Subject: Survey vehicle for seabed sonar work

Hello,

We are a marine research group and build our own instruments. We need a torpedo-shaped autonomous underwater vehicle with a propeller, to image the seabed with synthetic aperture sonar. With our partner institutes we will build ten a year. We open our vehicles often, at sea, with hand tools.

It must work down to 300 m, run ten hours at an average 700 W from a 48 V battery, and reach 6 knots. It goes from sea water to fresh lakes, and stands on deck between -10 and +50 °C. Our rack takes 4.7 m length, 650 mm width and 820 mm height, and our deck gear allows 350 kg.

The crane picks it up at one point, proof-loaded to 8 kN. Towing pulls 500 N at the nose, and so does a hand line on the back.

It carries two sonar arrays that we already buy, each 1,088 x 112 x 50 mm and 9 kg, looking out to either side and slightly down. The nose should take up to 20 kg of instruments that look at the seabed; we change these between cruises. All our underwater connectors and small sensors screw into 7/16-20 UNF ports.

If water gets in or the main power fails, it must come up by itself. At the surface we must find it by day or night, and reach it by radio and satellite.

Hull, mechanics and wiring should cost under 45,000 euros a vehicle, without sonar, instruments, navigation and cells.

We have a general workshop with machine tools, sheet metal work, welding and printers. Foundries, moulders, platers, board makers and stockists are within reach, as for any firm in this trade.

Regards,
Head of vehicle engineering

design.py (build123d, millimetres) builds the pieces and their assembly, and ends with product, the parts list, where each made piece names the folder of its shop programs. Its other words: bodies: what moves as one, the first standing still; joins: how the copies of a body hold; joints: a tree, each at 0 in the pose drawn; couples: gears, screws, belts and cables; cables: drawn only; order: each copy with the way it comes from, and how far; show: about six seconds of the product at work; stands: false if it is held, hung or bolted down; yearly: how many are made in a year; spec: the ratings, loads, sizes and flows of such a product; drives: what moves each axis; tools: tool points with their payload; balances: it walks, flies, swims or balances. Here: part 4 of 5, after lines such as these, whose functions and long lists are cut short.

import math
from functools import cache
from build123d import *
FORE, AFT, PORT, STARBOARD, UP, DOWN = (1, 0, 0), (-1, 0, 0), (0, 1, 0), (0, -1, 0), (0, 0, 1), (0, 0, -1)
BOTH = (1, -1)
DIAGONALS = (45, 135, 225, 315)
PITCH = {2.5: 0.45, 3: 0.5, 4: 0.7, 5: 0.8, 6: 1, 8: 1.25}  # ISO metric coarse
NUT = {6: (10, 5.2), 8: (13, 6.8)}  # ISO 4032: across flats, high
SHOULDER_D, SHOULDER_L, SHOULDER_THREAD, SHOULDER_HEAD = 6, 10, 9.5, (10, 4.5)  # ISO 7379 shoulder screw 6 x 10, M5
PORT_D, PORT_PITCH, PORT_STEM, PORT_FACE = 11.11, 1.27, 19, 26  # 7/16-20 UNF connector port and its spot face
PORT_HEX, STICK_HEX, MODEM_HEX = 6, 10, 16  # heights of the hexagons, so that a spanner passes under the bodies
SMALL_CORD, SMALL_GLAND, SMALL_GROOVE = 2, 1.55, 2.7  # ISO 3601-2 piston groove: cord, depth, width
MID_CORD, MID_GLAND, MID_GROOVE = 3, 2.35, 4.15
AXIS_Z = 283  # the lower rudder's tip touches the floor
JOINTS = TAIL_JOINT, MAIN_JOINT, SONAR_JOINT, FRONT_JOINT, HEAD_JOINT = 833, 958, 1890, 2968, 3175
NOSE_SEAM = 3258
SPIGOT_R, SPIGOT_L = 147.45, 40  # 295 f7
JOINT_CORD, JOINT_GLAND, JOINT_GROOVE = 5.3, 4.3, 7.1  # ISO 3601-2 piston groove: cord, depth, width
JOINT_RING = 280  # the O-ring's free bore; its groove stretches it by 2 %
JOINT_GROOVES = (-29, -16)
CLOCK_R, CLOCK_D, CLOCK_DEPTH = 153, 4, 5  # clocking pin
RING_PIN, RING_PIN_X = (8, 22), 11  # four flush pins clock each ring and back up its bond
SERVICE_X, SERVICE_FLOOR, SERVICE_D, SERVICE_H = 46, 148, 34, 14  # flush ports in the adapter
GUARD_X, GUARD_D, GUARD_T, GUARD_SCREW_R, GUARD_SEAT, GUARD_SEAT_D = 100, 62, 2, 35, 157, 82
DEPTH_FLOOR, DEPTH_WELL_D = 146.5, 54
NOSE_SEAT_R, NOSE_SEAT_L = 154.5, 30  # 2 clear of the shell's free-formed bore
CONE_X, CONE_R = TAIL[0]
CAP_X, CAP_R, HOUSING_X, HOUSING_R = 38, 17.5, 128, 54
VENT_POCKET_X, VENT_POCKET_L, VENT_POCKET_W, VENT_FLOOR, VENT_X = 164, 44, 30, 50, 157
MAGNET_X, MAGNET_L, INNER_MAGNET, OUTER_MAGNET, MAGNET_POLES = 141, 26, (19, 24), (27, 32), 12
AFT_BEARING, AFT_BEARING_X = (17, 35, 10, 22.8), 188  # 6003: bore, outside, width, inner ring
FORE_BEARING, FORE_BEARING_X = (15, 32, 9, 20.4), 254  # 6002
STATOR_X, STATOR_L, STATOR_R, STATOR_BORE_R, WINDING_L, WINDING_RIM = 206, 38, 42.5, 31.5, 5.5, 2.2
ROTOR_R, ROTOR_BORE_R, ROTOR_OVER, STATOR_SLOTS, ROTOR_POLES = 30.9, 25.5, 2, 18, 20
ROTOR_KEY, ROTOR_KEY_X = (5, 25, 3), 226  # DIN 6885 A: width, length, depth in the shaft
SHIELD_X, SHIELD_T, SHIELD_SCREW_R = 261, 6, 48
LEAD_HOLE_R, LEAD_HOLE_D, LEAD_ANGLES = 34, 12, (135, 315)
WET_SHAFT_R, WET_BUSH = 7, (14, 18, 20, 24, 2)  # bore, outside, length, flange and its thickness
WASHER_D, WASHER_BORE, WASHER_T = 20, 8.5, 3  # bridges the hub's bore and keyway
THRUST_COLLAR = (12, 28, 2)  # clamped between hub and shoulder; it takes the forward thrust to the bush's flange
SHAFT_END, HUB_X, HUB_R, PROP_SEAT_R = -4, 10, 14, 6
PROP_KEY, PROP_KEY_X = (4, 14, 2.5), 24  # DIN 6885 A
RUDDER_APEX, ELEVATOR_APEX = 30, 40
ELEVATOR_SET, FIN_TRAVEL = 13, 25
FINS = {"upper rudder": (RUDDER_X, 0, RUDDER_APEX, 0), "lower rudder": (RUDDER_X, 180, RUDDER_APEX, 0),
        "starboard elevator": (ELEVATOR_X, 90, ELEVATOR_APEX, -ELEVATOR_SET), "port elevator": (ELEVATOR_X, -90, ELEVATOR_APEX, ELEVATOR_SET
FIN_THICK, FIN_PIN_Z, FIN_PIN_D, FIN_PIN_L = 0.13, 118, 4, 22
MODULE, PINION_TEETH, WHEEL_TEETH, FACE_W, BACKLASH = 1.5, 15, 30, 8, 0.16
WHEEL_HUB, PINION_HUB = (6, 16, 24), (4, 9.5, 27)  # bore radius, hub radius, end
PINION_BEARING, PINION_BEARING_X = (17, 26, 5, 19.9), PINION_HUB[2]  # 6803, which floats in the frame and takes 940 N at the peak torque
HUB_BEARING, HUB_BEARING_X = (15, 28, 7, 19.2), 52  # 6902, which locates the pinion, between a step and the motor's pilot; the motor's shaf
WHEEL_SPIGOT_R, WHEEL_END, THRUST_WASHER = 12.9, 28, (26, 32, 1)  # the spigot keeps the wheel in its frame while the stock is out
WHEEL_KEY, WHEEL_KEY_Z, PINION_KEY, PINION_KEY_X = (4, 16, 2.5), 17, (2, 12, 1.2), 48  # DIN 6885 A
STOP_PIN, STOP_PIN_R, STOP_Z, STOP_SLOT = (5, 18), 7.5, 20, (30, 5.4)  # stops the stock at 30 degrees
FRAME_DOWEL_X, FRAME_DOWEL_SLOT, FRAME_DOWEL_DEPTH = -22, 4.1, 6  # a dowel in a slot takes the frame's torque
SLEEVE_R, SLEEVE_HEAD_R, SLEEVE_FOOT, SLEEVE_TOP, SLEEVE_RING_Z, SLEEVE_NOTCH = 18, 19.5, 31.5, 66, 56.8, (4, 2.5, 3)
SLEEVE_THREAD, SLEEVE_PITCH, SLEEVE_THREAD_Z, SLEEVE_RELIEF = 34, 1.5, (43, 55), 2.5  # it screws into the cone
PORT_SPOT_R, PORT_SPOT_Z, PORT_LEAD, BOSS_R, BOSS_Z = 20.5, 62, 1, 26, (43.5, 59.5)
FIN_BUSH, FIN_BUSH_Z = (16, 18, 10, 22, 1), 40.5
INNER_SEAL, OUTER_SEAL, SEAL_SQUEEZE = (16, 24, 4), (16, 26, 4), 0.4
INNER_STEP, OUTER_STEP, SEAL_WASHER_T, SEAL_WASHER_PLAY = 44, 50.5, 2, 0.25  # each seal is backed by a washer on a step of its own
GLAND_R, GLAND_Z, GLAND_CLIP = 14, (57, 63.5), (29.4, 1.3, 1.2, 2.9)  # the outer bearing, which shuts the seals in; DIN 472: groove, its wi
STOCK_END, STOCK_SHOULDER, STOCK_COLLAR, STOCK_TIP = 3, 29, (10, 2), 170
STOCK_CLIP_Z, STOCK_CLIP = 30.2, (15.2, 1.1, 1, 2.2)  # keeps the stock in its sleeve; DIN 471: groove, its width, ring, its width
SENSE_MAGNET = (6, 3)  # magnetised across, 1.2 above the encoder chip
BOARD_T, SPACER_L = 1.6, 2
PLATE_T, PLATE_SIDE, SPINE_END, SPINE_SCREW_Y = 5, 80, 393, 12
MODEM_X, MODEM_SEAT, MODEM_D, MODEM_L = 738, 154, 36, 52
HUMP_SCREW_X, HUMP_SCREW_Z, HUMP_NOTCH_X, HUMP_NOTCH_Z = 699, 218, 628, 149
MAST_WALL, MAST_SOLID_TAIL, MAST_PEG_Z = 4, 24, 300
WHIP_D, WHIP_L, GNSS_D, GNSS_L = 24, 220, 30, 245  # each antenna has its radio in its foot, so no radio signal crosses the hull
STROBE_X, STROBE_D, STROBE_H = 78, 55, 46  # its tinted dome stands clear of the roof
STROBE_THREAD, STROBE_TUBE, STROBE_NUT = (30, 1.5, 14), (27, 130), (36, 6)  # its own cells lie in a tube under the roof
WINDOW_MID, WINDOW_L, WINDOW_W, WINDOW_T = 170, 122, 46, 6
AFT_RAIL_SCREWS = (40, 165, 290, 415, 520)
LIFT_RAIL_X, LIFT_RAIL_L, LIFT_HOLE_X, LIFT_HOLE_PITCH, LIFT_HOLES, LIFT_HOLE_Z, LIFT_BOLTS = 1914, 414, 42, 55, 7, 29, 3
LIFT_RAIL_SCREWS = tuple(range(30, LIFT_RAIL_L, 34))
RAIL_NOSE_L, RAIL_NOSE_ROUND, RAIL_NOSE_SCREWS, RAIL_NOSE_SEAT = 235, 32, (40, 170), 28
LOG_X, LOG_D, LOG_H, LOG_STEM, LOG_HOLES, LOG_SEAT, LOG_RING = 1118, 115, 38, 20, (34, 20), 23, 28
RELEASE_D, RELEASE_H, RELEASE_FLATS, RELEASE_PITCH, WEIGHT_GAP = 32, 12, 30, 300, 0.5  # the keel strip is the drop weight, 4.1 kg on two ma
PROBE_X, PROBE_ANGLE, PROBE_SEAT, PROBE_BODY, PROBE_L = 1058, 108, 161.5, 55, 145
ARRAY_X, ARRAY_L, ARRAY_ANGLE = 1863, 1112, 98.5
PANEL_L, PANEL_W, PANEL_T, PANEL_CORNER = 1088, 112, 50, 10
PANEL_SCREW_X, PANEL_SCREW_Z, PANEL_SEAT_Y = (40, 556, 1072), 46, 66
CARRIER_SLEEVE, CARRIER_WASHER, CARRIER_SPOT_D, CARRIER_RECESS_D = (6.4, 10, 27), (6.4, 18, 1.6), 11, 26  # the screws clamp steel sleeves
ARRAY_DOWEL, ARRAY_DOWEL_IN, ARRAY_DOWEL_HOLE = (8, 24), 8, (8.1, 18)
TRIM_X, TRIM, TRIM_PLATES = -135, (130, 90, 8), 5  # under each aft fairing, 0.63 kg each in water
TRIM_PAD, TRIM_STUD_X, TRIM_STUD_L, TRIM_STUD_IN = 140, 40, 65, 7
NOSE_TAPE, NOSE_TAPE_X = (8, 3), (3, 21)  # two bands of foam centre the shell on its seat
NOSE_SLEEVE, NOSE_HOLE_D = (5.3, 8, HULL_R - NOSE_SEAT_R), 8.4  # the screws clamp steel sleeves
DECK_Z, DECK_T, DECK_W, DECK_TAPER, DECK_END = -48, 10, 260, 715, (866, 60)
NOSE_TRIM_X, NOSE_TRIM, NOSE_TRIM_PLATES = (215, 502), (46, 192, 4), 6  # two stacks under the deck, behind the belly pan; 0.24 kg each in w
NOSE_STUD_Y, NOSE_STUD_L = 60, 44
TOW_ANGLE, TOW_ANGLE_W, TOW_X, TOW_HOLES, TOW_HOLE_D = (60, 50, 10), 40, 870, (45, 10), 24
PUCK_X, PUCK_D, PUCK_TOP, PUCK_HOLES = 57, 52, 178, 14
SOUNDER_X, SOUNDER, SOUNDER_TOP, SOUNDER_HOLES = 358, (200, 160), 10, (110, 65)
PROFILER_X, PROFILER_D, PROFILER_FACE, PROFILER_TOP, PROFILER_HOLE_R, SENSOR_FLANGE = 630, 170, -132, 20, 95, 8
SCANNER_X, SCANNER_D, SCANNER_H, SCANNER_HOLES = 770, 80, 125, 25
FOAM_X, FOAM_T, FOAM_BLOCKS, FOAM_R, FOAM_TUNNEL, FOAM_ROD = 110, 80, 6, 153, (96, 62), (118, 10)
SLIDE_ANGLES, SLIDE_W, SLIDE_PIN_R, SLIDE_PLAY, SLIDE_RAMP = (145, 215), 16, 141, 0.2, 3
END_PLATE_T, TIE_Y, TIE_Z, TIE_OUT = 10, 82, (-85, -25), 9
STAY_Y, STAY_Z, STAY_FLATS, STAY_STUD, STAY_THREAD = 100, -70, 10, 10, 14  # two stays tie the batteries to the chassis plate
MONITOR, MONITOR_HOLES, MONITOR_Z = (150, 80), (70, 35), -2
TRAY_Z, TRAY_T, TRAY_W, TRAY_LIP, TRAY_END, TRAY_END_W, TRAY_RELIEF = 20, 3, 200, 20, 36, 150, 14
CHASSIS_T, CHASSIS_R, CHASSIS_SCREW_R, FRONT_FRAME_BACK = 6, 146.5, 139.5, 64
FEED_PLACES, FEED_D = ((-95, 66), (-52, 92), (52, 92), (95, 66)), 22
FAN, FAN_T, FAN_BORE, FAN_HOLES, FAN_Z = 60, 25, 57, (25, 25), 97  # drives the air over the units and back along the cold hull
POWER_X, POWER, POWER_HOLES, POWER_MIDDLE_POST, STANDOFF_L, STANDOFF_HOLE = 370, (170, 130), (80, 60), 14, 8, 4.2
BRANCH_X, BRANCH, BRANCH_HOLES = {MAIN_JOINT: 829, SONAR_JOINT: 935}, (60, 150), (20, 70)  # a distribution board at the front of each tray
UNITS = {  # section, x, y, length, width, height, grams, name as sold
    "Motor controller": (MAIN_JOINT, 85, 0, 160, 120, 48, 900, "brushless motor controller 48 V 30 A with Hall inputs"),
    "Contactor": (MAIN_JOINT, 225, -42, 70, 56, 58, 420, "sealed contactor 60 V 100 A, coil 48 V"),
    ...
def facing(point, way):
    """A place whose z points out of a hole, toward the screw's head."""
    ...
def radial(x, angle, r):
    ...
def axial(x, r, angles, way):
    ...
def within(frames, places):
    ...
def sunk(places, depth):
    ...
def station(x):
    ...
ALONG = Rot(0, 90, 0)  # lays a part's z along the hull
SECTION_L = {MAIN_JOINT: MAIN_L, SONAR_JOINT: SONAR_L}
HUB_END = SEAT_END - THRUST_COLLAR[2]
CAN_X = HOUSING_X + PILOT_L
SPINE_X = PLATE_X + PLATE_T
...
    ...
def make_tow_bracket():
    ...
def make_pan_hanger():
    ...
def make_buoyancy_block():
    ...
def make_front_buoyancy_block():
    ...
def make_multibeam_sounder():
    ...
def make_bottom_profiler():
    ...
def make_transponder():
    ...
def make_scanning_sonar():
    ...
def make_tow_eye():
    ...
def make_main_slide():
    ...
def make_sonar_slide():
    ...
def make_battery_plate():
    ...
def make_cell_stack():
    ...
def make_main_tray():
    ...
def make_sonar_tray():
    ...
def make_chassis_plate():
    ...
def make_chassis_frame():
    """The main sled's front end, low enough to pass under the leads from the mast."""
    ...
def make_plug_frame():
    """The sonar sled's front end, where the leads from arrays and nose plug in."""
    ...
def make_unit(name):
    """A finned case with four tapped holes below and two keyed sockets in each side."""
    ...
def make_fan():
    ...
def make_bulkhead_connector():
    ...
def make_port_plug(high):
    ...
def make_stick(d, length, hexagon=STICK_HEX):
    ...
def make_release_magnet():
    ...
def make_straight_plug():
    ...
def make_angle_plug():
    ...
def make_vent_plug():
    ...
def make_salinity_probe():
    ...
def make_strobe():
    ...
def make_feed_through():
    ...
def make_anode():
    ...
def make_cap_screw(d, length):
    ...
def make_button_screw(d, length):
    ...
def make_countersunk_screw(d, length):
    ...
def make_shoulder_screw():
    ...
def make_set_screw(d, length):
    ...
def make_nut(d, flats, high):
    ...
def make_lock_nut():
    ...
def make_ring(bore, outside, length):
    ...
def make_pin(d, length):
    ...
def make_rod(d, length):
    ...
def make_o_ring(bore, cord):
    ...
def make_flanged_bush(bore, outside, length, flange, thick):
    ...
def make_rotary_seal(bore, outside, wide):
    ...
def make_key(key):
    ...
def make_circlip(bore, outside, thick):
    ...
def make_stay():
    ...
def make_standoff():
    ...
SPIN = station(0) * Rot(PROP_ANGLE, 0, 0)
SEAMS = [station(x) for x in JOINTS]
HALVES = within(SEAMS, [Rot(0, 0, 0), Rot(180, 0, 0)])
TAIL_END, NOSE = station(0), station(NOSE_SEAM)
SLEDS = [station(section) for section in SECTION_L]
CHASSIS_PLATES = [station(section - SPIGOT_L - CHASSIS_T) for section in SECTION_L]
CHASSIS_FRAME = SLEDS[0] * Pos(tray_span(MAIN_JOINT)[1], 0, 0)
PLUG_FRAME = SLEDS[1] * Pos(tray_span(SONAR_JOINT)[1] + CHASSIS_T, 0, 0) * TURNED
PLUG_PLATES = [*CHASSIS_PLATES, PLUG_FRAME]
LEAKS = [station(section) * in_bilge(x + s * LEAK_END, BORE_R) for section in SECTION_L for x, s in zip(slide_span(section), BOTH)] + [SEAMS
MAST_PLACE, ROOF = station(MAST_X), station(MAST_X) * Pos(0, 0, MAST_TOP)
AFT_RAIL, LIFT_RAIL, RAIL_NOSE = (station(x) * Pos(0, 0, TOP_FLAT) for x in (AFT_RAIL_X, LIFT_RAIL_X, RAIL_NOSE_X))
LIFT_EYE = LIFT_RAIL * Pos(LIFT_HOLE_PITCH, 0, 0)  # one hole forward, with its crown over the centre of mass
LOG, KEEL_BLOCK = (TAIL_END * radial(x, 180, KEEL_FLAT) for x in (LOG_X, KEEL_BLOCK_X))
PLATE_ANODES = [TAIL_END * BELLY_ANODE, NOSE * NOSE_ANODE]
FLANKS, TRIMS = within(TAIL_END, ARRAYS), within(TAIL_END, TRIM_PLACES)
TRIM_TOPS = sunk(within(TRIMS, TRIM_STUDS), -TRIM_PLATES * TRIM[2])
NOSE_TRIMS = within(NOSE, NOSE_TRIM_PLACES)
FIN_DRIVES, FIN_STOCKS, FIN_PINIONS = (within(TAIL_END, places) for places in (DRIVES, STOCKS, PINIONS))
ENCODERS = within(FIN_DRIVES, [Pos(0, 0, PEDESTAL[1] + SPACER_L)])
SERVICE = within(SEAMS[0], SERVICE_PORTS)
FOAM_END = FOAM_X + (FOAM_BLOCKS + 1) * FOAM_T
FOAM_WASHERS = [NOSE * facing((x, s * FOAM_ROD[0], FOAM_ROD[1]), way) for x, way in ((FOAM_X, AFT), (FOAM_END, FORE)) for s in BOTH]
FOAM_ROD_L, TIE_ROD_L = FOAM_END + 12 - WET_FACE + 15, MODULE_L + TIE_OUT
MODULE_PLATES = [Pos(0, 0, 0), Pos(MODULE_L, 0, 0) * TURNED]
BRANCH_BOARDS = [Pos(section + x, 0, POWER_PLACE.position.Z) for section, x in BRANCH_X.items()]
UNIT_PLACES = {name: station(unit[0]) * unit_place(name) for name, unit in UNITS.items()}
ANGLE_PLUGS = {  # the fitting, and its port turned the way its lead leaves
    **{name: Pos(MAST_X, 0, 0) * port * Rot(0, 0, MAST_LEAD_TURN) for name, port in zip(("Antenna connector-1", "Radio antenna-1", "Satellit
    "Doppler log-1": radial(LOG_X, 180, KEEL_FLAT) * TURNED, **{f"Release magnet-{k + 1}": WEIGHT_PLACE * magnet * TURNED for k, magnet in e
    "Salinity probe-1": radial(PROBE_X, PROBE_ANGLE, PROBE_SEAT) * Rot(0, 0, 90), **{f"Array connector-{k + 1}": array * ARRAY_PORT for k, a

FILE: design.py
STRAIGHT_PLUGS = {
    "Modem transducer-1": Pos(MODEM_X, 0, MODEM_SEAT),
    **{name: Pos(TAIL_JOINT, 0, 0) * port for name, port in zip(("Charging connector-1", "Service connector-1", "Magnetic switch-1"), SERVICE_PORTS)},
    "Depth sensor-1": radial(FRONT_JOINT + GUARD_X, 90, DEPTH_FLOOR), **{f"Nose connector-{k + 1}": Pos(NOSE_SEAM, 0, 0) * port for k, port in enumerate(BULKHEAD_PORTS)}}


def on_board(places):
    return sunk(places, -BOARD_T)


def placed(places, part):
    return [place * part for place in places]


def ring_at(x, width, bore, cord):
    """An O-ring in the groove that starts at x."""
    return Pos(x + width / 2, 0, 0) * ALONG * make_o_ring(bore, cord)


def race(x, bearing, inner):
    bore, outside, wide, land = bearing
    return Pos(x, 0, 0) * ALONG * (make_ring(bore, land, wide) if inner else make_ring(land + 0.2, outside, wide))


if __name__ == "__main__":
    assembly = Compound(children=[
        TAIL_END * make_tail_cone(),  # Tail cone-1
        SEAMS[0] * make_tail_adapter(),  # Tail adapter-1
        SEAMS[1] * make_main_tube(),  # Main tube-1
        SEAMS[2] * make_sonar_tube(),  # Sonar tube-1
        *placed(SEAMS[1:3], make_spigot_ring()),  # Spigot ring
        *placed(SEAMS[2:4], make_socket_ring()),  # Socket ring
        *placed([station(section) * pin for section in SECTION_L for pin in ring_pins(section)], make_rod(*RING_PIN)),  # Ring pin
        SEAMS[3] * make_front_section(),  # Front section-1
        SEAMS[4] * make_head_bulkhead(),  # Head bulkhead-1
        *[seam * ring_at(x, JOINT_GROOVE, 2 * (SPIGOT_R - JOINT_GLAND), JOINT_CORD) for seam in SEAMS for x in JOINT_GROOVES],  # Joint O-ring
        *placed(within(SEAMS, axial(CLOCK_DEPTH, CLOCK_R, [0], AFT)), make_pin(CLOCK_D, 2 * CLOCK_DEPTH)),  # Clocking pin
        *placed(HALVES, make_clamp_half()),  # Clamp half
        *placed(within(HALVES, CLAMP_SCREWS), make_cap_screw(4, 20)),  # Clamp screw
        SERVICE[0] * make_port_plug(SERVICE_H),  # Charging connector-1
        SERVICE[1] * make_port_plug(SERVICE_H),  # Service connector-1
        SERVICE[2] * make_port_plug(SERVICE_H),  # Magnetic switch-1
        SERVICE[3] * make_port_plug(SERVICE_H),  # Relief valve-1
        SEAMS[3] * radial(GUARD_X, 90, DEPTH_FLOOR) * make_port_plug(10),  # Depth sensor-1
        SEAMS[3] * GUARD_PLACE * make_sensor_guard(),  # Sensor guard-1
        *placed(sunk(within(SEAMS[3] * GUARD_PLACE, GUARD_HOLES), -GUARD_T), make_button_screw(3, 8)),  # Guard screw

        TAIL_END * make_drive_housing(),  # Drive housing-1
        TAIL_END * ring_at(CONE_X + 9, MID_GROOVE, 101, MID_CORD),  # Housing O-ring-1
        *placed(within(TAIL_END, HOUSING_SCREWS), make_cap_screw(4, 20)),  # Housing screw
        TAIL_END * Pos(VENT_X, 0, VENT_FLOOR) * make_vent_plug(),  # Vacuum plug-1
        *placed(within(TAIL_END, ANODES), make_anode()),  # Anode
        *placed(sunk(within(TAIL_END, ANODES), -3), make_button_screw(5, 10)),  # Anode screw
        TAIL_END * Pos(STATOR_X, 0, 0) * ALONG * make_stator(),  # Motor stator-1
        SPIN * Pos(ROTOR_X, 0, 0) * ALONG * make_magnet_ring((ROTOR_BORE_R, ROTOR_R), ROTOR_L, ROTOR_POLES),  # Motor rotor-1
        SPIN * make_rotor_drum(),  # Rotor drum-1
        SPIN * Pos(ROTOR_KEY_X, 0, AFT_JOURNAL_R - ROTOR_KEY[2]) * make_key(ROTOR_KEY),  # Rotor key-1
        SPIN * make_outer_rotor(),  # Outer rotor-1
        SPIN * Pos(MAGNET_X, 0, 0) * ALONG * make_magnet_ring(OUTER_MAGNET, MAGNET_L, MAGNET_POLES),  # Outer magnet ring-1
        TAIL_END * race(AFT_BEARING_X, AFT_BEARING, False),  # Aft bearing outer ring-1
        SPIN * race(AFT_BEARING_X, AFT_BEARING, True),  # Aft bearing inner ring-1
        TAIL_END * race(FORE_BEARING_X, FORE_BEARING, False),  # Fore bearing outer ring-1
        SPIN * race(FORE_BEARING_X, FORE_BEARING, True),  # Fore bearing inner ring-1
        SPIN * Pos(CLIP_X, 0, 0) * ALONG * make_circlip(FORE_BEARING[0] - 0.7, FORE_BEARING[0] + 4, 1),  # Circlip-1
        TAIL_END * make_end_shield(),  # End shield-1
        *placed(within(TAIL_END, SHIELD_SCREWS), make_countersunk_screw(4, 16)),  # Shield screw
        TAIL_END * make_can(),  # Can-1
        TAIL_END * ring_at(COLLAR_X + 1.8, SMALL_GROOVE, 68.5, SMALL_CORD),  # Can O-ring-1
        TAIL_END * make_tail_cap(),  # Tail cap-1
        *placed(within(TAIL_END, CAP_SCREWS), make_cap_screw(4, 20)),  # Cap screw
        *placed([TAIL_END * facing((CAP_X, 0, 0), AFT), TAIL_END * facing((CAN_X, 0, 0), FORE)], make_flanged_bush(*WET_BUSH)),  # Wet bush
        SPIN * make_propeller_shaft(),  # Propeller shaft-1
        SPIN * Pos(MAGNET_X, 0, 0) * ALONG * make_magnet_ring(INNER_MAGNET, MAGNET_L, MAGNET_POLES),  # Inner magnet ring-1
        SPIN * Pos(PROP_KEY_X, 0, PROP_SEAT_R - PROP_KEY[2]) * make_key(PROP_KEY),  # Propeller key-1
        SPIN * Pos(HUB_END, 0, 0) * ALONG * make_ring(*THRUST_COLLAR),  # Thrust collar-1
        SPIN * make_propeller(),  # Propeller-1
        SPIN * facing((HUB_X, 0, 0), AFT) * make_propeller_washer(),  # Propeller washer-1
        SPIN * facing((HUB_X - WASHER_T, 0, 0), AFT) * make_lock_nut(),  # Propeller nut-1

        TAIL_END * make_carrier_plate(),  # Carrier plate-1
        *placed(within(TAIL_END, PLATE_SCREWS), make_cap_screw(4, 20)),  # Carrier screw
        *placed(within(TAIL_END, axial(SPINE_X, LEAD_HOLE_R, LEAD_ANGLES, AFT)), make_ring(LEAD_HOLE_D - 3, LEAD_HOLE_D, PLATE_T + SHIELD_T)),  # Lead grommet
        TAIL_END * make_carrier_spine(),  # Carrier spine-1
        *placed(within(TAIL_END, SPINE_SCREWS), make_countersunk_screw(5, 16)),  # Spine screw
        FIN_DRIVES[0] * Pos(FRAME_DOWEL_X, 0, -RUDDER_APEX - 15) * make_pin(4, 30),  # Rudder dowel-1
        FIN_DRIVES[2] * Pos(FRAME_DOWEL_X, 0, -ELEVATOR_APEX - 25) * make_pin(4, 50),  # Elevator dowel-1
        *placed(FIN_DRIVES, make_gear_frame()),  # Gear frame
        *placed(within(FIN_DRIVES, [FRAME_FOOT]), make_shoulder_screw()),  # Frame screw
        *placed(sunk(within(ENCODERS, ENCODER_HOLES), SPACER_L), make_ring(2.7, 5, SPACER_L)),  # Encoder spacer
        *placed(ENCODERS, make_encoder_board()),  # Encoder board
        *placed(on_board(within(ENCODERS, ENCODER_HOLES)), make_cap_screw(2.5, 10)),  # Encoder screw
        *placed(FIN_STOCKS, make_bevel_wheel()),  # Bevel wheel
        *placed(sunk(FIN_DRIVES, -WHEEL_HUB[2]), make_ring(*THRUST_WASHER)),  # Wheel washer
        *placed(within(FIN_STOCKS, [WHEEL_STOP]), make_pin(*STOP_PIN)),  # Stop pin
        *placed(FIN_DRIVES, make_gear_motor()),  # Fin motor
        *placed(FIN_PINIONS, make_gear_motor_shaft()),  # Fin motor shaft
        *placed(FIN_PINIONS, make_bevel_pinion()),  # Bevel pinion
        *placed(within(FIN_PINIONS, [PINION_SCREW]), make_set_screw(4, 4)),  # Pinion screw
        *placed(FIN_DRIVES, race(PINION_BEARING_X, PINION_BEARING, False)),  # Pinion bearing outer ring
        *placed(FIN_DRIVES, race(PINION_BEARING_X, PINION_BEARING, True)),  # Pinion bearing inner ring
        *placed(FIN_DRIVES, race(HUB_BEARING_X, HUB_BEARING, False)),  # Hub bearing outer ring
        *placed(FIN_DRIVES, race(HUB_BEARING_X, HUB_BEARING, True)),  # Hub bearing inner ring
        *placed(within(FIN_DRIVES, GEARMOTOR_SCREWS), make_cap_screw(3, 10)),  # Fin motor screw
        *placed(within(FIN_DRIVES, [DRIVER_PLACE]), make_driver_board()),  # Driver board
        *placed(on_board(within(within(FIN_DRIVES, [DRIVER_PLACE]), DRIVER_HOLES)), make_cap_screw(3, 8)),  # Driver screw
        *placed(FIN_DRIVES, make_fin_sleeve()),  # Fin sleeve
        *placed(sunk(FIN_DRIVES, -SLEEVE_RING_Z - SMALL_GROOVE / 2), make_o_ring(32.5, SMALL_CORD)),  # Sleeve O-ring
        *placed(sunk(FIN_DRIVES, -FIN_BUSH_Z), make_flanged_bush(*FIN_BUSH)),  # Fin bush
        *placed(sunk(FIN_DRIVES, -INNER_STEP), make_inner_seal_washer()),  # Inner seal washer
        *placed(sunk(FIN_DRIVES, -INNER_STEP - SEAL_WASHER_T), make_rotary_seal(*INNER_SEAL)),  # Inner fin seal
        *placed(sunk(FIN_DRIVES, -OUTER_STEP), make_outer_seal_washer()),  # Outer seal washer
        *placed(sunk(FIN_DRIVES, -OUTER_STEP - SEAL_WASHER_T), make_rotary_seal(*OUTER_SEAL)),  # Outer fin seal
        *placed(FIN_DRIVES, make_fin_gland()),  # Fin gland
        *placed(sunk(FIN_DRIVES, -GLAND_Z[1]), make_circlip(GLAND_CLIP[0] - 2 * GLAND_CLIP[3], GLAND_CLIP[0], GLAND_CLIP[2])),  # Gland circlip
        *placed(FIN_STOCKS, make_fin_stock()),  # Fin stock
        *placed(within(FIN_STOCKS, [WHEEL_KEY_SEAT.location]), make_key(WHEEL_KEY)),  # Wheel key
        *placed(sunk(FIN_STOCKS, -STOCK_CLIP_Z), make_circlip(STOCK_CLIP[0], STOCK_CLIP[0] + 2 * STOCK_CLIP[3], STOCK_CLIP[2])),  # Stock circlip
        *placed(sunk(FIN_STOCKS, -STOCK_END), make_pin(*SENSE_MAGNET)),  # Encoder magnet
        *placed(FIN_STOCKS, make_fin()),  # Fin
        *placed(sunk(within(FIN_STOCKS, FIN_PIN), FIN_PIN_L / 2), make_ring(FIN_PIN_D - 1.6, FIN_PIN_D, FIN_PIN_L)),  # Fin pin

        TAIL_END * Pos(MODEM_X, 0, MODEM_SEAT) * make_stick(MODEM_D, MODEM_L, MODEM_HEX),  # Modem transducer-1
        TAIL_END * HUMP_PLACE * make_modem_fairing(),  # Modem fairing-1
        TAIL_END * Pos(HUMP_SCREW_X, 0, HUMP_SCREW_Z) * make_cap_screw(5, 70),  # Modem fairing screw-1
        MAST_PLACE * make_mast_foot(),  # Mast foot-1
        *placed(within(MAST_PLACE, FOOT_SCREWS), make_cap_screw(5, 20)),  # Foot screw
        MAST_PLACE * MAST_PORTS[0] * make_bulkhead_connector(),  # Antenna connector-1
        MAST_PLACE * MAST_PORTS[1] * make_stick(WHIP_D, WHIP_L),  # Radio antenna-1
        MAST_PLACE * MAST_PORTS[2] * make_stick(GNSS_D, GNSS_L),  # Satellite antenna-1
        MAST_PLACE * make_starboard_mast_shell(),  # Starboard mast shell-1
        *placed(sunk(within(MAST_PLACE, MAST_PEGS), 10), make_pin(6, 20)),  # Mast dowel
        MAST_PLACE * make_port_mast_shell(),  # Port mast shell-1
        *placed(within(MAST_PLACE, TONGUE_SCREWS), make_button_screw(5, 16)),  # Mast screw
        ROOF * Pos(STROBE_X, 0, 0) * make_strobe(),  # Strobe-1
        ROOF * facing((STROBE_X, 0, -MAST_WALL), DOWN) * make_nut(STROBE_THREAD[0], *STROBE_NUT),  # Antenna nut-1
        ROOF * Pos(WINDOW_MID, 0, 0) * make_strobe_window(),  # Strobe window-1
        ROOF * make_antenna_wedge(),  # Antenna wedge-1
        AFT_RAIL * make_aft_rail(),  # Aft rail-1
        *placed(within(AFT_RAIL, rail_screws(AFT_RAIL_SCREWS)), make_cap_screw(5, 12)),  # Aft rail screw
        LIFT_RAIL * make_lift_rail(),  # Lift rail-1
        *placed(within(LIFT_RAIL, rail_screws(LIFT_RAIL_SCREWS)), make_cap_screw(5, 12)),  # Lift rail screw
        LIFT_EYE * make_lift_eye(),  # Lift eye-1
        *placed(within(LIFT_EYE, LIFT_HOLE_PLACES[:LIFT_BOLTS]), make_button_screw(8, 40)),  # Lift bolt
        RAIL_NOSE * make_rail_nose(),  # Rail nose-1
        *placed(within(RAIL_NOSE, rail_screws(RAIL_NOSE_SCREWS, RAIL_NOSE_SEAT)), make_cap_screw(5, 35)),  # Rail nose screw

        LOG * make_doppler_log(),  # Doppler log-1
        LOG * Pos(0, 0, MID_GLAND - MID_CORD / 2) * make_o_ring(LOG_RING + 1, MID_CORD),  # Log O-ring-1
        *placed(within(LOG, LOG_SCREWS), make_cap_screw(5, 30)),  # Log screw
        KEEL_BLOCK * make_keel_block(),  # Keel block-1
        *placed(within(KEEL_BLOCK, KEEL_SCREWS), make_cap_screw(5, 20)),  # Keel screw
        *placed(PLATE_ANODES, make_plate_anode()),  # Plate anode
        *placed(within(PLATE_ANODES, PLATE_ANODE_SCREWS), make_cap_screw(5, 20)),  # Plate anode screw
        *placed(within(TAIL_END * WEIGHT_PLACE, MAGNETS), make_release_magnet()),  # Release magnet
        TAIL_END * WEIGHT_PLACE * Pos(0, 0, WEIGHT_GAP) * make_drop_weight(),  # Drop weight-1
        TAIL_END * radial(PROBE_X, PROBE_ANGLE, PROBE_SEAT) * make_salinity_probe(),  # Salinity probe-1

        *placed(within(FLANKS, [ARRAY_PORT]), make_bulkhead_connector()),  # Array connector
        *placed(sunk(within(FLANKS, ARRAY_DOWELS), ARRAY_DOWEL_IN), make_pin(*ARRAY_DOWEL)),  # Array dowel
        *placed(FLANKS, make_array_carrier()),  # Array carrier
        *placed(within(FLANKS, CARRIER_SPOTS), make_ring(*CARRIER_SLEEVE)),  # Carrier sleeve
        *placed(within(FLANKS, CARRIER_SCREWS), make_ring(*CARRIER_WASHER)),  # Carrier washer
        *placed(sunk(within(FLANKS, CARRIER_SCREWS), -CARRIER_WASHER[2]), make_cap_screw(6, 35)),  # Array carrier screw
        *placed(FLANKS, make_sonar_array()),  # Sonar array
        *placed(sunk(within(FLANKS, PANEL_SCREWS), SHOULDER_L), make_shoulder_screw()),  # Array screw
        *placed(sunk(within(TRIMS, TRIM_STUDS), TRIM_STUD_IN - TRIM_STUD_L), make_rod(6, TRIM_STUD_L)),  # Trim stud
        *placed(within(TRIMS, [Pos(0, 0, k * TRIM[2]) for k in range(TRIM_PLATES)]), make_trim_weight()),  # Trim weight
        *placed(TRIM_TOPS, make_ring(*CARRIER_WASHER)),  # Trim washer

        *placed(sunk(TRIM_TOPS, -CARRIER_WASHER[2]), make_nut(6, *NUT[6])),  # Trim nut
        *placed(FLANKS, make_aft_fairing()),  # Aft fairing
        *placed(sunk(within(FLANKS, FAIRING_PEGS), 10), make_pin(6, 20)),  # Fairing dowel
        *placed(FLANKS, make_fairing_tip()),  # Fairing tip
        *placed(within(FLANKS, TENON_SCREWS), make_cap_screw(5, 20)),  # Aft fairing screw
        *placed(within(FLANKS, [Pos(ARRAY_L, 0, 0)]), make_front_fairing()),  # Front fairing
        *placed(within(FLANKS, within(Pos(ARRAY_L, 0, 0), CAP_FIXINGS)), make_cap_screw(5, 25)),  # Front fairing screw

        *placed(within(NOSE, BULKHEAD_PORTS), make_bulkhead_connector()),  # Nose connector
        NOSE * make_nose_deck(),  # Nose deck-1
        *placed(within(NOSE, GIRDERS), make_deck_girder()),  # Deck girder
        *placed(within(within(NOSE, GIRDERS), GIRDER_SCREWS), make_countersunk_screw(5, 20)),  # Girder screw
        *placed(within(within(NOSE, GIRDERS), [GIRDER_WALL_SCREW]), make_cap_screw(6, 30)),  # Girder wall screw
        *placed(within(NOSE, BRACKETS), make_deck_bracket()),  # Deck bracket
        *placed(within(within(NOSE, BRACKETS), BRACKET_DECK_SCREWS), make_cap_screw(8, 20)),  # Deck screw
        *placed(within(within(NOSE, BRACKETS), BRACKET_WALL_SCREWS), make_cap_screw(8, 25)),  # Bracket screw
        NOSE * TOW_PLACE * make_tow_bracket(),  # Tow bracket-1
        *placed(within(NOSE * TOW_PLACE, TOW_SCREWS), make_cap_screw(6, 20)),  # Tow bracket screw
        NOSE * Pos(TOW_X, 0, 0) * ALONG * make_tow_eye(),  # Tow eye-1
        NOSE * Pos(PUCK_X, 0, DECK_TOP) * make_transponder(),  # Transponder-1
        NOSE * Pos(SCANNER_X, 0, DECK_TOP) * make_scanning_sonar(),  # Scanning sonar-1
        *placed(within(NOSE, DECK_UNIT_SCREWS), make_countersunk_screw(6, 20)),  # Instrument screw
        *placed(sunk(within(NOSE, FOAM_RODS), 15 - FOAM_ROD_L), make_rod(8, FOAM_ROD_L)),  # Foam rod
        *placed([NOSE * Pos(FOAM_X + k * FOAM_T, 0, 0) for k in range(FOAM_BLOCKS)], make_buoyancy_block()),  # Buoyancy block
        NOSE * Pos(FOAM_END - FOAM_T, 0, 0) * make_front_buoyancy_block(),  # Front buoyancy block-1
        *placed(FOAM_WASHERS, make_ring(8.4, 24, 2)),  # Foam washer
        *placed(sunk(FOAM_WASHERS, -2), make_nut(8, *NUT[8])),  # Foam nut
        *placed([NOSE * Pos(x, 0, 0) * ALONG for x in NOSE_TAPE_X], make_ring(2 * NOSE_SEAT_R, 2 * (NOSE_SEAT_R + NOSE_TAPE[1]), NOSE_TAPE[0])),  # Nose tape
        NOSE * make_nose_shell(),  # Nose shell-1
        *placed(sunk(within(NOSE, NOSE_SCREWS), NOSE_SLEEVE[2]), make_ring(*NOSE_SLEEVE)),  # Nose sleeve
        *placed(within(NOSE, NOSE_SCREWS), make_button_screw(5, 20)),  # Nose screw
        NOSE * Pos(SOUNDER_X, 0, 0) * make_multibeam_sounder(),  # Multibeam sounder-1
        NOSE * Pos(PROFILER_X, 0, 0) * make_bottom_profiler(),  # Bottom profiler-1
        *placed(within(NOSE * Pos(SOUNDER_X, 0, 0), SOUNDER_SCREWS) + within(NOSE * Pos(PROFILER_X, 0, 0), PROFILER_SCREWS), make_cap_screw(6, 16)),  # Sensor screw
        *placed(sunk(within(NOSE_TRIMS, NOSE_STUDS), DECK_T - NOSE_STUD_L), make_rod(6, NOSE_STUD_L)),  # Nose stud
        *placed(within(NOSE_TRIMS, [Pos(0, 0, k * NOSE_TRIM[2]) for k in range(NOSE_TRIM_PLATES)]), make_nose_weight()),  # Nose weight
        *placed(sunk(within(NOSE_TRIMS, NOSE_STUDS), -NOSE_TRIM_PLATES * NOSE_TRIM[2]), make_nut(6, *NUT[6])),  # Nose weight nut
        *placed(within(NOSE, HANGERS), make_pan_hanger()),  # Pan hanger
        *placed(within(within(NOSE, HANGERS), HANGER_SCREWS), make_cap_screw(6, 25)),  # Hanger screw
        NOSE * make_belly_pan(),  # Belly pan-1
        *placed(within(NOSE, PAN_SCREWS), make_cap_screw(5, 25)),  # Pan screw

        *placed([SLEDS[0] * Rot(angle, 0, 0) for angle in SLIDE_ANGLES], make_main_slide()),  # Main slide
        *placed([SLEDS[1] * Rot(angle, 0, 0) for angle in SLIDE_ANGLES], make_sonar_slide()),  # Sonar slide
        *placed([station(section) * pin for section in SECTION_L for x in slide_span(section) for pin in axial(x - 6, SLIDE_PIN_R, SLIDE_ANGLES, FORE)], make_pin(4, 12)),  # Slide pin
        *placed(within(MODULES, MODULE_PLATES), make_battery_plate()),  # Battery plate
        *placed(MODULES, make_cell_stack()),  # Cell stack
        *placed(sunk(within(MODULES, TIES), -TIE_OUT), make_rod(6, TIE_ROD_L)),  # Tie rod
        *placed(within(MODULES, TIES), make_nut(6, *NUT[6])),  # Tie nut
        *placed(within(MODULES, [MONITOR_PLACE]), make_monitor_board()),  # Monitor board
        *placed(on_board(within(within(MODULES, [MONITOR_PLACE]), corners(MONITOR_HOLES))), make_cap_screw(3, 6)),  # Monitor screw
        SLEDS[0] * make_main_tray(),  # Main tray-1
        SLEDS[1] * make_sonar_tray(),  # Sonar tray-1
        *placed(within(MODULES, TRAY_SCREWS), make_cap_screw(4, 12)),  # Tray screw
        *placed(CHASSIS_PLATES, make_chassis_plate()),  # Chassis plate
        CHASSIS_FRAME * make_chassis_frame(),  # Chassis frame-1
        PLUG_FRAME * make_plug_frame(),  # Plug frame-1
        *placed(sunk(within(CHASSIS_PLATES, CHASSIS_DOWELS), 12), make_pin(4, 12)),  # Chassis dowel
        *placed(within(MODULES[::2], STAYS), make_stay()),  # Stay
        *placed(within(CHASSIS_PLATES, STAYS), make_cap_screw(6, 16)),  # Stay screw
        *placed([station(section) * screw for section in SECTION_L for screw in tray_end_screws(section)], make_cap_screw(4, 8)),  # Tray end screw
        *placed(within(CHASSIS_PLATES, axial(0, CHASSIS_SCREW_R, DIAGONALS, AFT)), make_cap_screw(4, 14)),  # Chassis screw
        *placed(within(PLUG_PLATES, FEEDS), make_feed_through()),  # Harness plug
        *placed(within(PLUG_PLATES, [FAN_PLACE]), make_fan()),  # Fan
        *placed(sunk(within(PLUG_PLATES, FAN_THREADS), -FAN_T), make_cap_screw(4, 30)),  # Fan screw
        *placed(within(PLUG_PLATES, [feed * facing((0, 0, -CHASSIS_T), DOWN) for feed in FEEDS]), make_nut(FEED_D, 27, 4)),  # Plug nut
        *placed(LEAKS, make_leak_probe()),  # Leak probe
        *placed(sunk(within(TAIL_END, ANGLE_PLUGS.values()), PORT_STEM), make_angle_plug()),  # Angle plug
        *placed(sunk(within(TAIL_END, STRAIGHT_PLUGS.values()), PORT_STEM), make_straight_plug()),  # Straight plug
        *placed(within(SLEDS[0] * Pos(POWER_X, 0, TRAY_Z), POWER_POSTS), make_standoff()),  # Standoff
        SLEDS[0] * POWER_PLACE * make_power_board(),  # Power board-1
        *placed(on_board(within(SLEDS[0] * POWER_PLACE, POWER_POSTS)), make_cap_screw(3, 8)),  # Power board screw
        *placed([station(section + x) * Pos(0, 0, TRAY_Z) * post for section, x in BRANCH_X.items() for post in BRANCH_POSTS], make_standoff()),  # Distribution standoff
        *placed(within(TAIL_END, BRANCH_BOARDS), make_distribution_board()),  # Distribution board
        *placed(on_board(within(within(TAIL_END, BRANCH_BOARDS), BRANCH_POSTS)), make_cap_screw(3, 8)),  # Distribution screw
        UNIT_PLACES["Motor controller"] * make_unit("Motor controller"),  # Motor controller-1
        UNIT_PLACES["Contactor"] * make_unit("Contactor"),  # Contactor-1
        UNIT_PLACES["Backup battery"] * make_unit("Backup battery"),  # Backup battery-1
        UNIT_PLACES["Drive converter"] * make_unit("Drive converter"),  # Drive converter-1
        UNIT_PLACES["Logic converter"] * make_unit("Logic converter"),  # Logic converter-1
        UNIT_PLACES["Vehicle computer"] * make_unit("Vehicle computer"),  # Vehicle computer-1
        UNIT_PLACES["Inertial unit"] * make_unit("Inertial unit"),  # Inertial unit-1
        UNIT_PLACES["Network switch"] * make_unit("Network switch"),  # Network switch-1
        UNIT_PLACES["Sonar processor"] * make_unit("Sonar processor"),  # Sonar processor-1
        UNIT_PLACES["Sonar transceiver"] * make_unit("Sonar transceiver"),  # Sonar transceiver-1
        *placed([place * hole * facing((0, 0, -TRAY_T), DOWN) for name, place in UNIT_PLACES.items() for hole in unit_holes(name)], make_cap_screw(4, 10)),  # Unit screw
    ])


# ================================================================ product
AL, CAST_AL, SHEET_AL, STAINLESS = "aluminium 6061-T6", "aluminium A356", "aluminium 5052-H32", "stainless steel 316"
BLACK, DARK, ORANGE, BRIGHT = "#232326 paint", "#28282b plastic", "#ff4a12 plastic", "stainless steel"
MADE = {
    (AL, BLACK): ["Tail adapter", "Main tube", "Sonar tube", "Spigot ring", "Socket ring", "Front section", "Head bulkhead", "Clamp half", "Drive housing", "Tail cap",
                  "Fin sleeve", "Mast foot", "Aft rail", "Lift rail", "Keel block"],
    (CAST_AL, BLACK): ["Tail cone"],
    (AL, "aluminium"): ["Rotor drum", "End shield", "Carrier plate", "Carrier spine", "Gear frame", "Nose deck", "Deck girder", "Deck bracket", "Tow bracket", "Pan hanger",
                        "Battery plate", "Chassis plate", "Chassis frame", "Plug frame"],
    (SHEET_AL, "aluminium"): ["Main tray", "Sonar tray"],
    (STAINLESS, BRIGHT): ["Propeller", "Propeller shaft", "Propeller washer", "Fin stock", "Inner seal washer", "Outer seal washer", "Lift eye", "Sensor guard"],
    ("stainless steel 420", BRIGHT): ["Outer rotor"],
    ("titanium grade 2", "titanium"): ["Can"],
    ("mild steel S235", "zinc steel"): ["Trim weight", "Nose weight"],
    ("mild steel S235", BLACK): ["Drop weight"],
    ("acetal (POM)", DARK): ["Fin gland"],
    ("phenolic laminate", "#7a4a26 plastic"): ["Main slide", "Sonar slide"],  # grows with heat as the hull does
    ("ASA", ORANGE): ["Fin", "Starboard mast shell", "Port mast shell"],
    ("ASA", "#f2702c plastic"): ["Modem fairing"],
    ("PETG", "#f2702c plastic"): ["Antenna wedge"],  # translucent, so that the strobe shows astern too
    ("ASA", DARK): ["Rail nose", "Aft fairing", "Fairing tip", "Front fairing"],
    ("acrylic", "#dcdcdc plastic"): ["Strobe window"],
    ("HDPE", "#f0efea plastic"): ["Nose shell"],
    ("HDPE", DARK): ["Belly pan", "Array carrier"],
    ("foam", "#e8c63a plastic"): ["Buoyancy block", "Front buoyancy block"],  # subsea foam of 300 kg/m3
    ("FR4", "green"): ["Encoder board", "Driver board", "Monitor board", "Power board", "Leak probe", "Distribution board"],
}
FASTENERS = {  # threadlocker in metal, barrier paste under wet heads; screws that bear on plastics or span the lift rail are only set snug
    "ISO4762 M2.5x10": ["Encoder screw"], "ISO4762 M3x6": ["Monitor screw"], "ISO4762 M3x8": ["Driver screw", "Power board screw", "Distribution screw"], "ISO4762 M3x10": ["Fin motor screw"],
    "ISO4762 M4x8": ["Tray end screw"], "ISO4762 M4x10": ["Unit screw"], "ISO4762 M4x12": ["Tray screw"], "ISO4762 M4x14": ["Chassis screw"],
    "ISO4762 M4x20": ["Clamp screw", "Housing screw", "Cap screw", "Carrier screw"], "ISO4762 M4x30": ["Fan screw"], "ISO4762 M5x12": ["Aft rail screw", "Lift rail screw"],
    "ISO4762 M5x20": ["Foot screw", "Keel screw", "Plate anode screw", "Aft fairing screw"], "ISO4762 M5x25": ["Front fairing screw", "Pan screw"], "ISO4762 M5x30": ["Log screw"],
    "ISO4762 M5x35": ["Rail nose screw"], "ISO4762 M5x70": ["Modem fairing screw"], "ISO4762 M6x16": ["Sensor screw", "Stay screw"], "ISO4762 M6x20": ["Tow bracket screw"],
    "ISO4762 M6x25": ["Hanger screw"], "ISO4762 M6x30": ["Girder wall screw"], "ISO4762 M6x35": ["Array carrier screw"], "ISO4762 M8x20": ["Deck screw"], "ISO4762 M8x25": ["Bracket screw"],
    "ISO7380 M3x8": ["Guard screw"], "ISO7380 M5x10": ["Anode screw"], "ISO7380 M5x20": ["Nose screw"], "ISO7380 M5x16": ["Mast screw"], "ISO7380 M8x40": ["Lift bolt"],
    "ISO10642 M4x16": ["Shield screw"], "ISO10642 M5x16": ["Spine screw"], "ISO10642 M5x20": ["Girder screw"], "ISO10642 M6x20": ["Instrument screw"], "ISO4026 M4x4": ["Pinion screw"],
    "ISO4032 M6": ["Tie nut", "Trim nut", "Nose weight nut"], "ISO4032 M8": ["Foam nut"], "ISO7040 M8": ["Propeller nut"], "STANDOFF M3x10": ["Standoff", "Distribution standoff"],
    "ISO2338 4x10": ["Clocking pin"], "ISO2338 4x12": ["Slide pin", "Chassis dowel"], "ISO2338 4x30": ["Rudder dowel"], "ISO2338 4x50": ["Elevator dowel"], "ISO2338 6x20": ["Fairing dowel", "Mast dowel"], "ISO2338 8x24": ["Array dowel"],
    f"ROD M6x{TIE_ROD_L}": ["Tie rod"], f"ROD M8x{FOAM_ROD_L}": ["Foam rod"], f"ROD M6x{TRIM_STUD_L}": ["Trim stud"], f"ROD M6x{NOSE_STUD_L}": ["Nose stud"],
}
O_RINGS = {"Joint O-ring": f"{JOINT_RING}x{JOINT_CORD}", "Housing O-ring": "101x3", "Can O-ring": "68.5x2", "Sleeve O-ring": "32.5x2", "Log O-ring": "29x3"}


def thread(places, d, depth, male=False, pitch=None):
    return [{"male": male, "d": d, "pitch": pitch or PITCH[d], "from": tuple(place.position), "to": tuple((place * Pos(0, 0, -depth)).position)} for place in places]


def bought(name, material, finish, grams, threads=None):
    return {"bought": name, "material": material, "finish": finish, "grams": grams, **({"threads": threads} if threads else {})}


ORIGIN = [Pos(0, 0, 0)]
STEM = thread(ORIGIN, PORT_D, PORT_STEM, True, PORT_PITCH)
MOTOR = "frameless brushless motor 85 x 38, 48 V, 4 N m, 1800 rpm, Hall sensors"
GEAR_MOTOR = "brushless planetary gear motor 32 mm, 24 V 30 W, 103:1, 4 N m, 6 peak, Hall sensors, keyed shaft 8"
CONNECTOR = bought("underwater bulkhead connector 7/16-20 UNF with face O-ring and keyed plug", "titanium grade 2", "black rubber", 45, STEM)
PIECES = {
    **{name: {"folder": name.lower().replace(" ", "_"), "material": material, "finish": finish} for (material, finish), names in MADE.items() for name in names},
    **{name: {"bought": size, "material": STAINLESS, "finish": BRIGHT} for size, names in FASTENERS.items() for name in names},
    **{name: {"bought": f"ORING {size}", "material": "rubber NBR"} for name, size in O_RINGS.items()},
    **{name: CONNECTOR for name in ("Antenna connector", "Array connector", "Nose connector")},
    "Charging connector": bought("low underwater bulkhead socket 7/16-20 UNF, 2 contacts 15 A, with face O-ring and sealing cap", "titanium grade 2", "black rubber", 30, STEM),
    "Service connector": bought("low underwater bulkhead socket 7/16-20 UNF, 8 contacts for Ethernet, with face O-ring and sealing cap", "titanium grade 2", "black rubber", 30, STEM),
    **{name: bought("shoulder screw 6 x 10, M5, ISO 7379", STAINLESS, BRIGHT, 6, thread(ORIGIN, 5, SHOULDER_THREAD, True)) for name in ("Frame screw", "Array screw")},
    **{name: bought(unit[7], "aluminium case", "#5a6068 paint", unit[6], thread([hole * Rot(180, 0, 0) for hole in unit_holes(name)], 4, 10)) for name, unit in UNITS.items()},
    **{f"{end} bearing {ring} ring": {"bought": f"BEARING {size}"} for end, size in (("Aft", 6003), ("Fore", 6002), ("Pinion", 6803), ("Hub", 6902)) for ring in ("inner", "outer")},
    "Magnetic switch": bought("pressure-proof latching magnetic on/off switch 24 V 1 A with its own hand key, 7/16-20 UNF", "titanium grade 2", "titanium", 30, STEM),
    "Relief valve": bought("pressure relief valve 0.3 bar, 7/16-20 UNF", "titanium grade 2", "titanium", 25, STEM),
    "Depth sensor": bought("depth sensor 100 bar, 7/16-20 UNF", "titanium grade 2", "titanium", 40, STEM),
    "Vacuum plug": bought("vacuum port plug 7/16-20 UNF with O-ring", STAINLESS, BRIGHT, 20, thread(ORIGIN, PORT_D, 11, True, PORT_PITCH)),
    "Anode": bought("zinc disc anode 26 x 6", "zinc", "#9a9a98 paint", 18),
    "Plate anode": bought("zinc plate anode 100 x 60 x 19 for two M5 screws", "zinc", "#9a9a98 paint", 790),
    "Motor stator": bought(MOTOR, "laminated silicon steel and potted copper", "copper", 730),
    "Motor rotor": bought(MOTOR, "steel ring with neodymium magnets", "nickel", 300),
    "Outer magnet ring": bought("neodymium ring magnet 64 x 54 x 26, 12 poles", "neodymium", "nickel", 180),
    "Inner magnet ring": bought("sleeved neodymium ring magnet 48 x 38 x 26, 12 poles", "neodymium in a stainless steel 316 sleeve", "nickel", 130),
    "Rotor key": bought("parallel key DIN 6885 A 5 x 5 x 25", "steel C45", "steel", 5),
    "Propeller key": bought("parallel key DIN 6885 A 4 x 4 x 14", STAINLESS, BRIGHT, 2),
    "Circlip": {**bought("external circlip DIN 471 15 x 1", "spring steel", "blackened steel", 1), "flexible": True},
    "Stock circlip": {**bought("external circlip DIN 471 16 x 1", "spring steel", "blackened steel", 0.8), "flexible": True},
    "Gland circlip": {**bought("internal circlip DIN 472 28 x 1.2", "stainless spring steel 301", BRIGHT, 1.8), "flexible": True},
    "Wet bush": bought("water-lubricated flanged bush 14 x 18 x 20", "PTFE composite", DARK, 5),
    "Thrust collar": bought("ground ceramic thrust washer 12 x 28 x 2", "zirconia", "#b8b8b4 plastic", 6),
    "Fin bush": bought("flanged bush 16 x 18 x 10", "PTFE composite", "#d8cfa8 plastic", 1),
    "Inner fin seal": {**bought("U-cup seal 16 x 24 x 4 for swivelling shafts, 100 bar", "rubber NBR", "black rubber", 1), "flexible": True},
    "Outer fin seal": {**bought("U-cup seal 16 x 26 x 4 for swivelling shafts, 100 bar", "rubber NBR", "black rubber", 1), "flexible": True},
    "Wheel key": bought("parallel key DIN 6885 A 4 x 4 x 16", "steel C45", "steel", 2),
    "Wheel washer": bought("thrust washer 26 x 32 x 1", "PTFE composite", "#d8cfa8 plastic", 1),
    "Stop pin": bought("heavy coiled spring pin ISO 8748 5 x 18", "spring steel", "blackened steel", 2.2),
    "Ring pin": bought("heavy coiled spring pin ISO 8748 8 x 22", STAINLESS, BLACK, 7),
    "Fin pin": bought("spring pin ISO 8752 4 x 22", STAINLESS, "blackened steel", 1),
    "Bevel wheel": bought("bevel gear module 1.5, 30 teeth, flanks and roots induction-hardened to 50 HRC, hub finished with bore 12, keyway, spigot and a pin hole 5", "steel C45", "steel", 115),
    "Bevel pinion": bought("bevel gear module 1.5, 15 teeth, flanks and roots induction-hardened to 52 HRC, long hub finished with bearing seats 17 and 15, bore 8, keyway and M4", "steel C45", "steel", 60, thread([PINION_SCREW], 4, 3.7)),
    "Fin motor": bought(GEAR_MOTOR, "steel", "#3a3d42 paint", 390, thread(within(DRIVER_PLACE, DRIVER_HOLES), 3, 8)),
    "Fin motor shaft": bought(GEAR_MOTOR, "steel", "steel", 15),
    "Lead grommet": bought("sleeve grommet 9 x 12 x 11", "rubber NBR", "black rubber", 1),
    "Encoder magnet": {"bought": "MAGNET 6x3"},
    "Encoder spacer": bought("nylon spacer 2.7 x 5 x 2", "PA6", "white plastic", 0.1),
    "Modem transducer": bought("potted acoustic modem 20 to 30 kHz, 24 V, 7/16-20 UNF", "polyurethane", "black rubber", 140, STEM),
    "Radio antenna": bought("pressure-proof UHF and wireless network radio with its antenna, 24 V 10 W, Ethernet, 7/16-20 UNF", "polyurethane", "black rubber", 160, STEM),
    "Strobe": bought("pressure-proof recovery beacon: all-round LED strobe under a tinted dome, GNSS and Iridium tracker, own lithium cells for 10 days, surface switch, 12 to 24 V 3 W input, M30 x 1.5",
                     "PC", "#3a3034 plastic", 280, thread(ORIGIN, STROBE_THREAD[0], STROBE_THREAD[2], True, STROBE_THREAD[1])),
    "Satellite antenna": bought("pressure-proof GNSS receiver and Iridium modem with their antenna, 24 V 8 W, RS-422, 7/16-20 UNF", "polyurethane", "white plastic", 240, STEM),
    "Antenna nut": bought("panel nut M30 x 1.5", STAINLESS, BRIGHT, 20, thread([Pos(0, 0, STROBE_NUT[1])], STROBE_THREAD[0], STROBE_NUT[1], False, STROBE_THREAD[1])),
    "Doppler log": bought("Doppler velocity log 600 kHz 24 V 5 W", "potted piezoceramic", DARK, 900),
    "Release magnet": bought("pressure-proof permanent holding magnet 32 mm 200 N with hexagon 30, release coil 12 to 24 V, 7/16-20 UNF", STAINLESS, BRIGHT, 80, STEM),
    "Salinity probe": bought("conductivity and temperature probe 24 V on a swivel nut, 7/16-20 UNF", "titanium grade 2", "#4a4a4c plastic", 70, STEM),
    "Sonar array": bought("potted synthetic aperture sonar array 1088 x 112 with six key holes between its rows", "piezocomposite potted in polyurethane", "#1c201e plastic", 9000, thread(sunk(PANEL_SCREWS, PANEL_SEAT_Y - PANEL_W / 2), 5, 14)),
    "Tow eye": bought("eye bolt M8 with long collar", STAINLESS, BRIGHT, 45, thread(ORIGIN, 8, TOW_ANGLE[2], True)),
    "Transponder": bought("acoustic positioning transponder 24 V", "potted piezoceramic", "#4a4a4c plastic", 700, thread([facing((0, s * PUCK_HOLES, 0), DOWN) for s in BOTH], 6, 14)),
    "Scanning sonar": bought("sector-scan obstacle sonar 24 V 6 W", "potted piezoceramic", "#2a4a8a plastic", 1100, thread([facing((0, s * SCANNER_HOLES, 0), DOWN) for s in BOTH], 6, 14)),
    "Multibeam sounder": bought("multibeam echo sounder 400 kHz 24 V 40 W", "potted piezoceramic on titanium", DARK, 5000),
    "Bottom profiler": bought("parametric sub-bottom profiler 24 V 30 W", "potted piezoceramic on titanium", DARK, 5500),
    "Carrier sleeve": bought("spacer sleeve 6.4 x 10 x 27", STAINLESS, BRIGHT, 10),
    "Nose sleeve": bought("spacer sleeve 5.3 x 8 x 8", STAINLESS, BRIGHT, 2),
    "Nose tape": bought("self-adhesive EPDM foam tape 8 x 3", "foam", "black rubber", 4),
    "Stay": bought("male-female hexagon standoff M6 x 95 + 10, 10 across flats", "steel", "zinc steel", 63, thread(ORIGIN, 6, STAY_STUD, True) + thread([Pos(0, 0, STAY_L)], 6, STAY_THREAD)),
    **{name: bought("large washer ISO 7093 M6, 18 x 1.6", STAINLESS, BRIGHT, 3) for name in ("Carrier washer", "Trim washer")},
    "Foam washer": bought("large washer ISO 7093 M8, 24 x 2", STAINLESS, BRIGHT, 6),
    "Cell stack": bought("lithium-ion cell stack 13S PHEV2 48 V 37 Ah with fuse, thermistor and a protection switch with precharge and enable input", "aluminium-cased cells", "#3a62b0 plastic", 10600, thread(within(MONITOR_PLACE, corners(MONITOR_HOLES)), 3, 7)),
    "Harness plug": bought("keyed circular feed-through connector M22 x 1.5 with plug, 40 A", "aluminium", "#4a5238 paint", 60, thread(ORIGIN, FEED_D, 22, True, 1.5)),
    "Angle plug": bought("keyed push-pull angle plug 9 mm, 8 contacts 3 A, indexed in steps of 45 degrees", "brass", "nickel", 9),
    "Straight plug": bought("keyed push-pull plug 9 mm, 2 contacts 15 A or 8 contacts 5 A", "brass", "nickel", 9),
    "Fan": bought("fan 60 x 60 x 25, 24 V 4 W, 60 m3/h", "PBT", "black plastic", 70),
    "Plug nut": bought("panel nut M22 x 1.5", "brass", "nickel", 8, thread([Pos(0, 0, 4)], FEED_D, 4, False, 1.5)),
}
PIECES["Battery plate"]["threads"] = thread(TIE_THREADS + STAYS, 6, END_PLATE_T)
PIECES["Fin sleeve"]["threads"] = thread([Pos(0, 0, THREAD_END - SLEEVE_RELIEF)], SLEEVE_THREAD, THREAD_END - SLEEVE_RELIEF - THREAD_START, True, SLEEVE_PITCH)
PIECES["Tail cone"]["threads"] = thread(sunk(DRIVES, -SLEEVE_THREAD_Z[1]), SLEEVE_THREAD, SLEEVE_THREAD_Z[1] - BOSS_Z[0], False, SLEEVE_PITCH)


# ---------------------------------------------------------------- what moves and what is joined
def named(name, *numbers):
    return [f"{name}-{k}" for k in numbers]


def first(*names):
    return [f"{name}-1" for name in names]


def batch(name, size, k):
    """The copies that belong to the k-th of several like units."""
    return named(name, *range(k * size + 1, (k + 1) * size + 1))


def nth(k, *names):
    return [f"{name}-{k + 1}" for name in names]


def way_of(place, local=UP):
    return tuple(round(v, 6) + 0.0 for v in (place * Pos(local)).position - place.position)


def joined(kind, others, to):
    return [[other, to, kind] for other in others]


SPIGOTS = ["Tail adapter-1", "Spigot ring-1", "Spigot ring-2", "Front section-1", "Head bulkhead-1"]
TUBES, TRAYS, SLIDES = (first(f"Main {name}", f"Sonar {name}") for name in ("tube", "tray", "slide"))
BEVEL_RATIO = WHEEL_TEETH / PINION_TEETH

bodies = {"hull": first("Sonar tube"),
          "propeller": first("Motor rotor", "Rotor drum", "Rotor key", "Outer rotor", "Outer magnet ring", "Aft bearing inner ring", "Fore bearing inner ring", "Circlip",
                             "Propeller shaft", "Inner magnet ring", "Thrust collar", "Propeller key", "Propeller", "Propeller washer", "Propeller nut")}
joints = [{"name": "propeller", "type": "hinge", "on": "hull", "moves": "propeller", "at": (CAP_X, 0, AXIS_Z), "axis": FORE}]
drives = [{"joint": "propeller", "by": first("Motor stator", "Motor rotor"), "rated": 4, "peak": 8, "speed": 1800 * 6}]
couples = []
# Pressed dowels and bearing rings also get retaining compound, and the standoffs are clinched
joins = [*joined("glue", first("Motor stator"), "Drive housing-1"), *joined("glue", first("Motor rotor"), "Rotor drum-1"),
         *joined("glue", first("Outer magnet ring"), "Outer rotor-1"), *joined("glue", first("Inner magnet ring"), "Propeller shaft-1"),
         *joined("press", first("Aft bearing inner ring", "Fore bearing inner ring"), "Outer rotor-1"),
         *joined("press", first("Aft bearing outer ring"), "Drive housing-1"), *joined("press", first("Fore bearing outer ring"), "End shield-1"),
         *joined("snap", first("Circlip"), "Outer rotor-1"), *joined("press", named("Wet bush", 1, 2), "Tail cap-1"),
         *joined("magnet", first("Inner magnet ring"), "Outer magnet ring-1"), *joined("magnet", named("Release magnet", 1, 2), "Drop weight-1"),
         *joined("press", first("Rudder dowel", "Elevator dowel"), "Carrier spine-1"), *joined("glue", named("Lead grommet", 1, 2), "End shield-1"),
         *joined("press", batch("Standoff", len(POWER_POSTS), 0), "Main tray-1"), *joined("glue", named("Nose tape", 1, 2), "Head bulkhead-1"), *joined("glue", named("Leak probe", 5), "Tail adapter-1"),
         *joined("glue", first("Port mast shell", "Strobe window", "Antenna wedge", "Antenna nut") + named("Mast dowel", 1, 2), "Starboard mast shell-1")]
for k, (name, fin) in enumerate(FINS.items()):
    motor, drive = f"{name} motor", FIN_DRIVES[k]
    bodies[name] = nth(k, "Fin stock", "Fin", "Fin pin", "Wheel key", "Bevel wheel", "Stock circlip", "Stop pin", "Encoder magnet")
    bodies[motor] = nth(k, "Fin motor shaft", "Bevel pinion", "Pinion screw", "Pinion bearing inner ring", "Hub bearing inner ring")
    joints += [{"name": name, "type": "hinge", "on": "hull", "moves": name, "at": tuple(drive.position), "axis": way_of(drive), "range": [-FIN_TRAVEL - fin[3], FIN_TRAVEL - fin[3]]},
               {"name": motor, "type": "hinge", "on": "hull", "moves": motor, "at": tuple(drive.position), "axis": FORE}]
    couples.append({"follows": motor, "drive": name, "ratio": -BEVEL_RATIO, "between": nth(k, "Bevel pinion", "Bevel wheel")})
    drives.append({"joint": name, "by": nth(k, "Fin motor", "Fin motor shaft"), "rated": 7.5, "peak": 11, "speed": 60})
    joins += [*joined("press", nth(k, "Fin bush", "Inner fin seal", "Outer fin seal"), f"Fin sleeve-{k + 1}"), [*nth(k, "Encoder magnet", "Fin stock"), "glue"],
              *joined("press", nth(k, "Fin stock", "Fin"), f"Fin pin-{k + 1}"), [*nth(k, "Stop pin", "Bevel wheel"), "press"],
              [*nth(k, "Stock circlip", "Fin stock"), "snap"], [*nth(k, "Gland circlip", "Fin sleeve"), "snap"],
              *joined("press", nth(k, "Pinion bearing inner ring", "Hub bearing inner ring"), f"Bevel pinion-{k + 1}")]
STEM_PLUGS = {fitting: (f"{name}-{k + 1}", port) for name, ports in (("Angle plug", ANGLE_PLUGS), ("Straight plug", STRAIGHT_PLUGS)) for k, (fitting, port) in enumerate(ports.items())}
joins += [[plug, fitting, "press"] for fitting, (plug, _) in STEM_PLUGS.items()]
for k, spigot_end in enumerate(SPIGOTS):
    joins += joined("press", nth(k, "Clocking pin") + batch("Joint O-ring", 2, k), spigot_end)  # the O-rings grip their grooves by their stretch
# The rings are finished before they are bonded into the tubes with epoxy, which the sea presses shut; no heat reaches their seal seats.
# Their pins are potted in the same epoxy and painted over, and join ring and tube electrically.
# The sections' butt faces are masked and greased, so that the clamps bond the whole hull to its anodes.
for k in range(2):
    joins += [*joined("glue", nth(k, "Spigot ring", "Socket ring"), TUBES[k]), *joined("press", batch("Ring pin", 2 * len(DIAGONALS), k), TUBES[k]),
              *joined("press", batch("Slide pin", 2, 2 * k) + batch("Chassis dowel", 2, k), f"Spigot ring-{k + 1}"),
              *joined("press", batch("Slide pin", 2, 2 * k + 1), f"Socket ring-{k + 1}"), *joined("glue", batch("Leak probe", 2, k), TUBES[k]),
              *joined("press", batch("Distribution standoff", len(BRANCH_POSTS), k), TRAYS[k]), *joined("press", batch("Array dowel", len(ARRAY_DOWELS), k), "Sonar tube-1"),
              *joined("glue", batch("Fairing dowel", 2, k), f"Aft fairing-{k + 1}"), [*nth(k, "Fairing tip", "Aft fairing"), "glue"]]

# ---------------------------------------------------------------- order of assembly
def put(copies, way=None, travel=60):
    return {"put": [copies] if isinstance(copies, str) else copies, **({"from": way, "travel": travel} if way else {})}


def led(copy, *moves):
    """Brought in by several straight moves, listed from its place outward."""
    return {"put": [copy], "path": [tuple(Vector(way) * travel) for way, travel in moves]}


def unit(name, way, travel, *steps):
    """Built on the bench, then brought in whole."""
    return [{"group": name, "steps": list(steps)}, put(f"@{name}", way, travel)]


def driven(name, places, k=0, travel=45):
    """Screws and plugs, each along its own axis."""
    ways = {}
    for copy, place in zip(batch(name, len(places), k), places):
        ways.setdefault(way_of(place), []).append(copy)
    return [put(copies, way, travel) for way, copies in ways.items()]
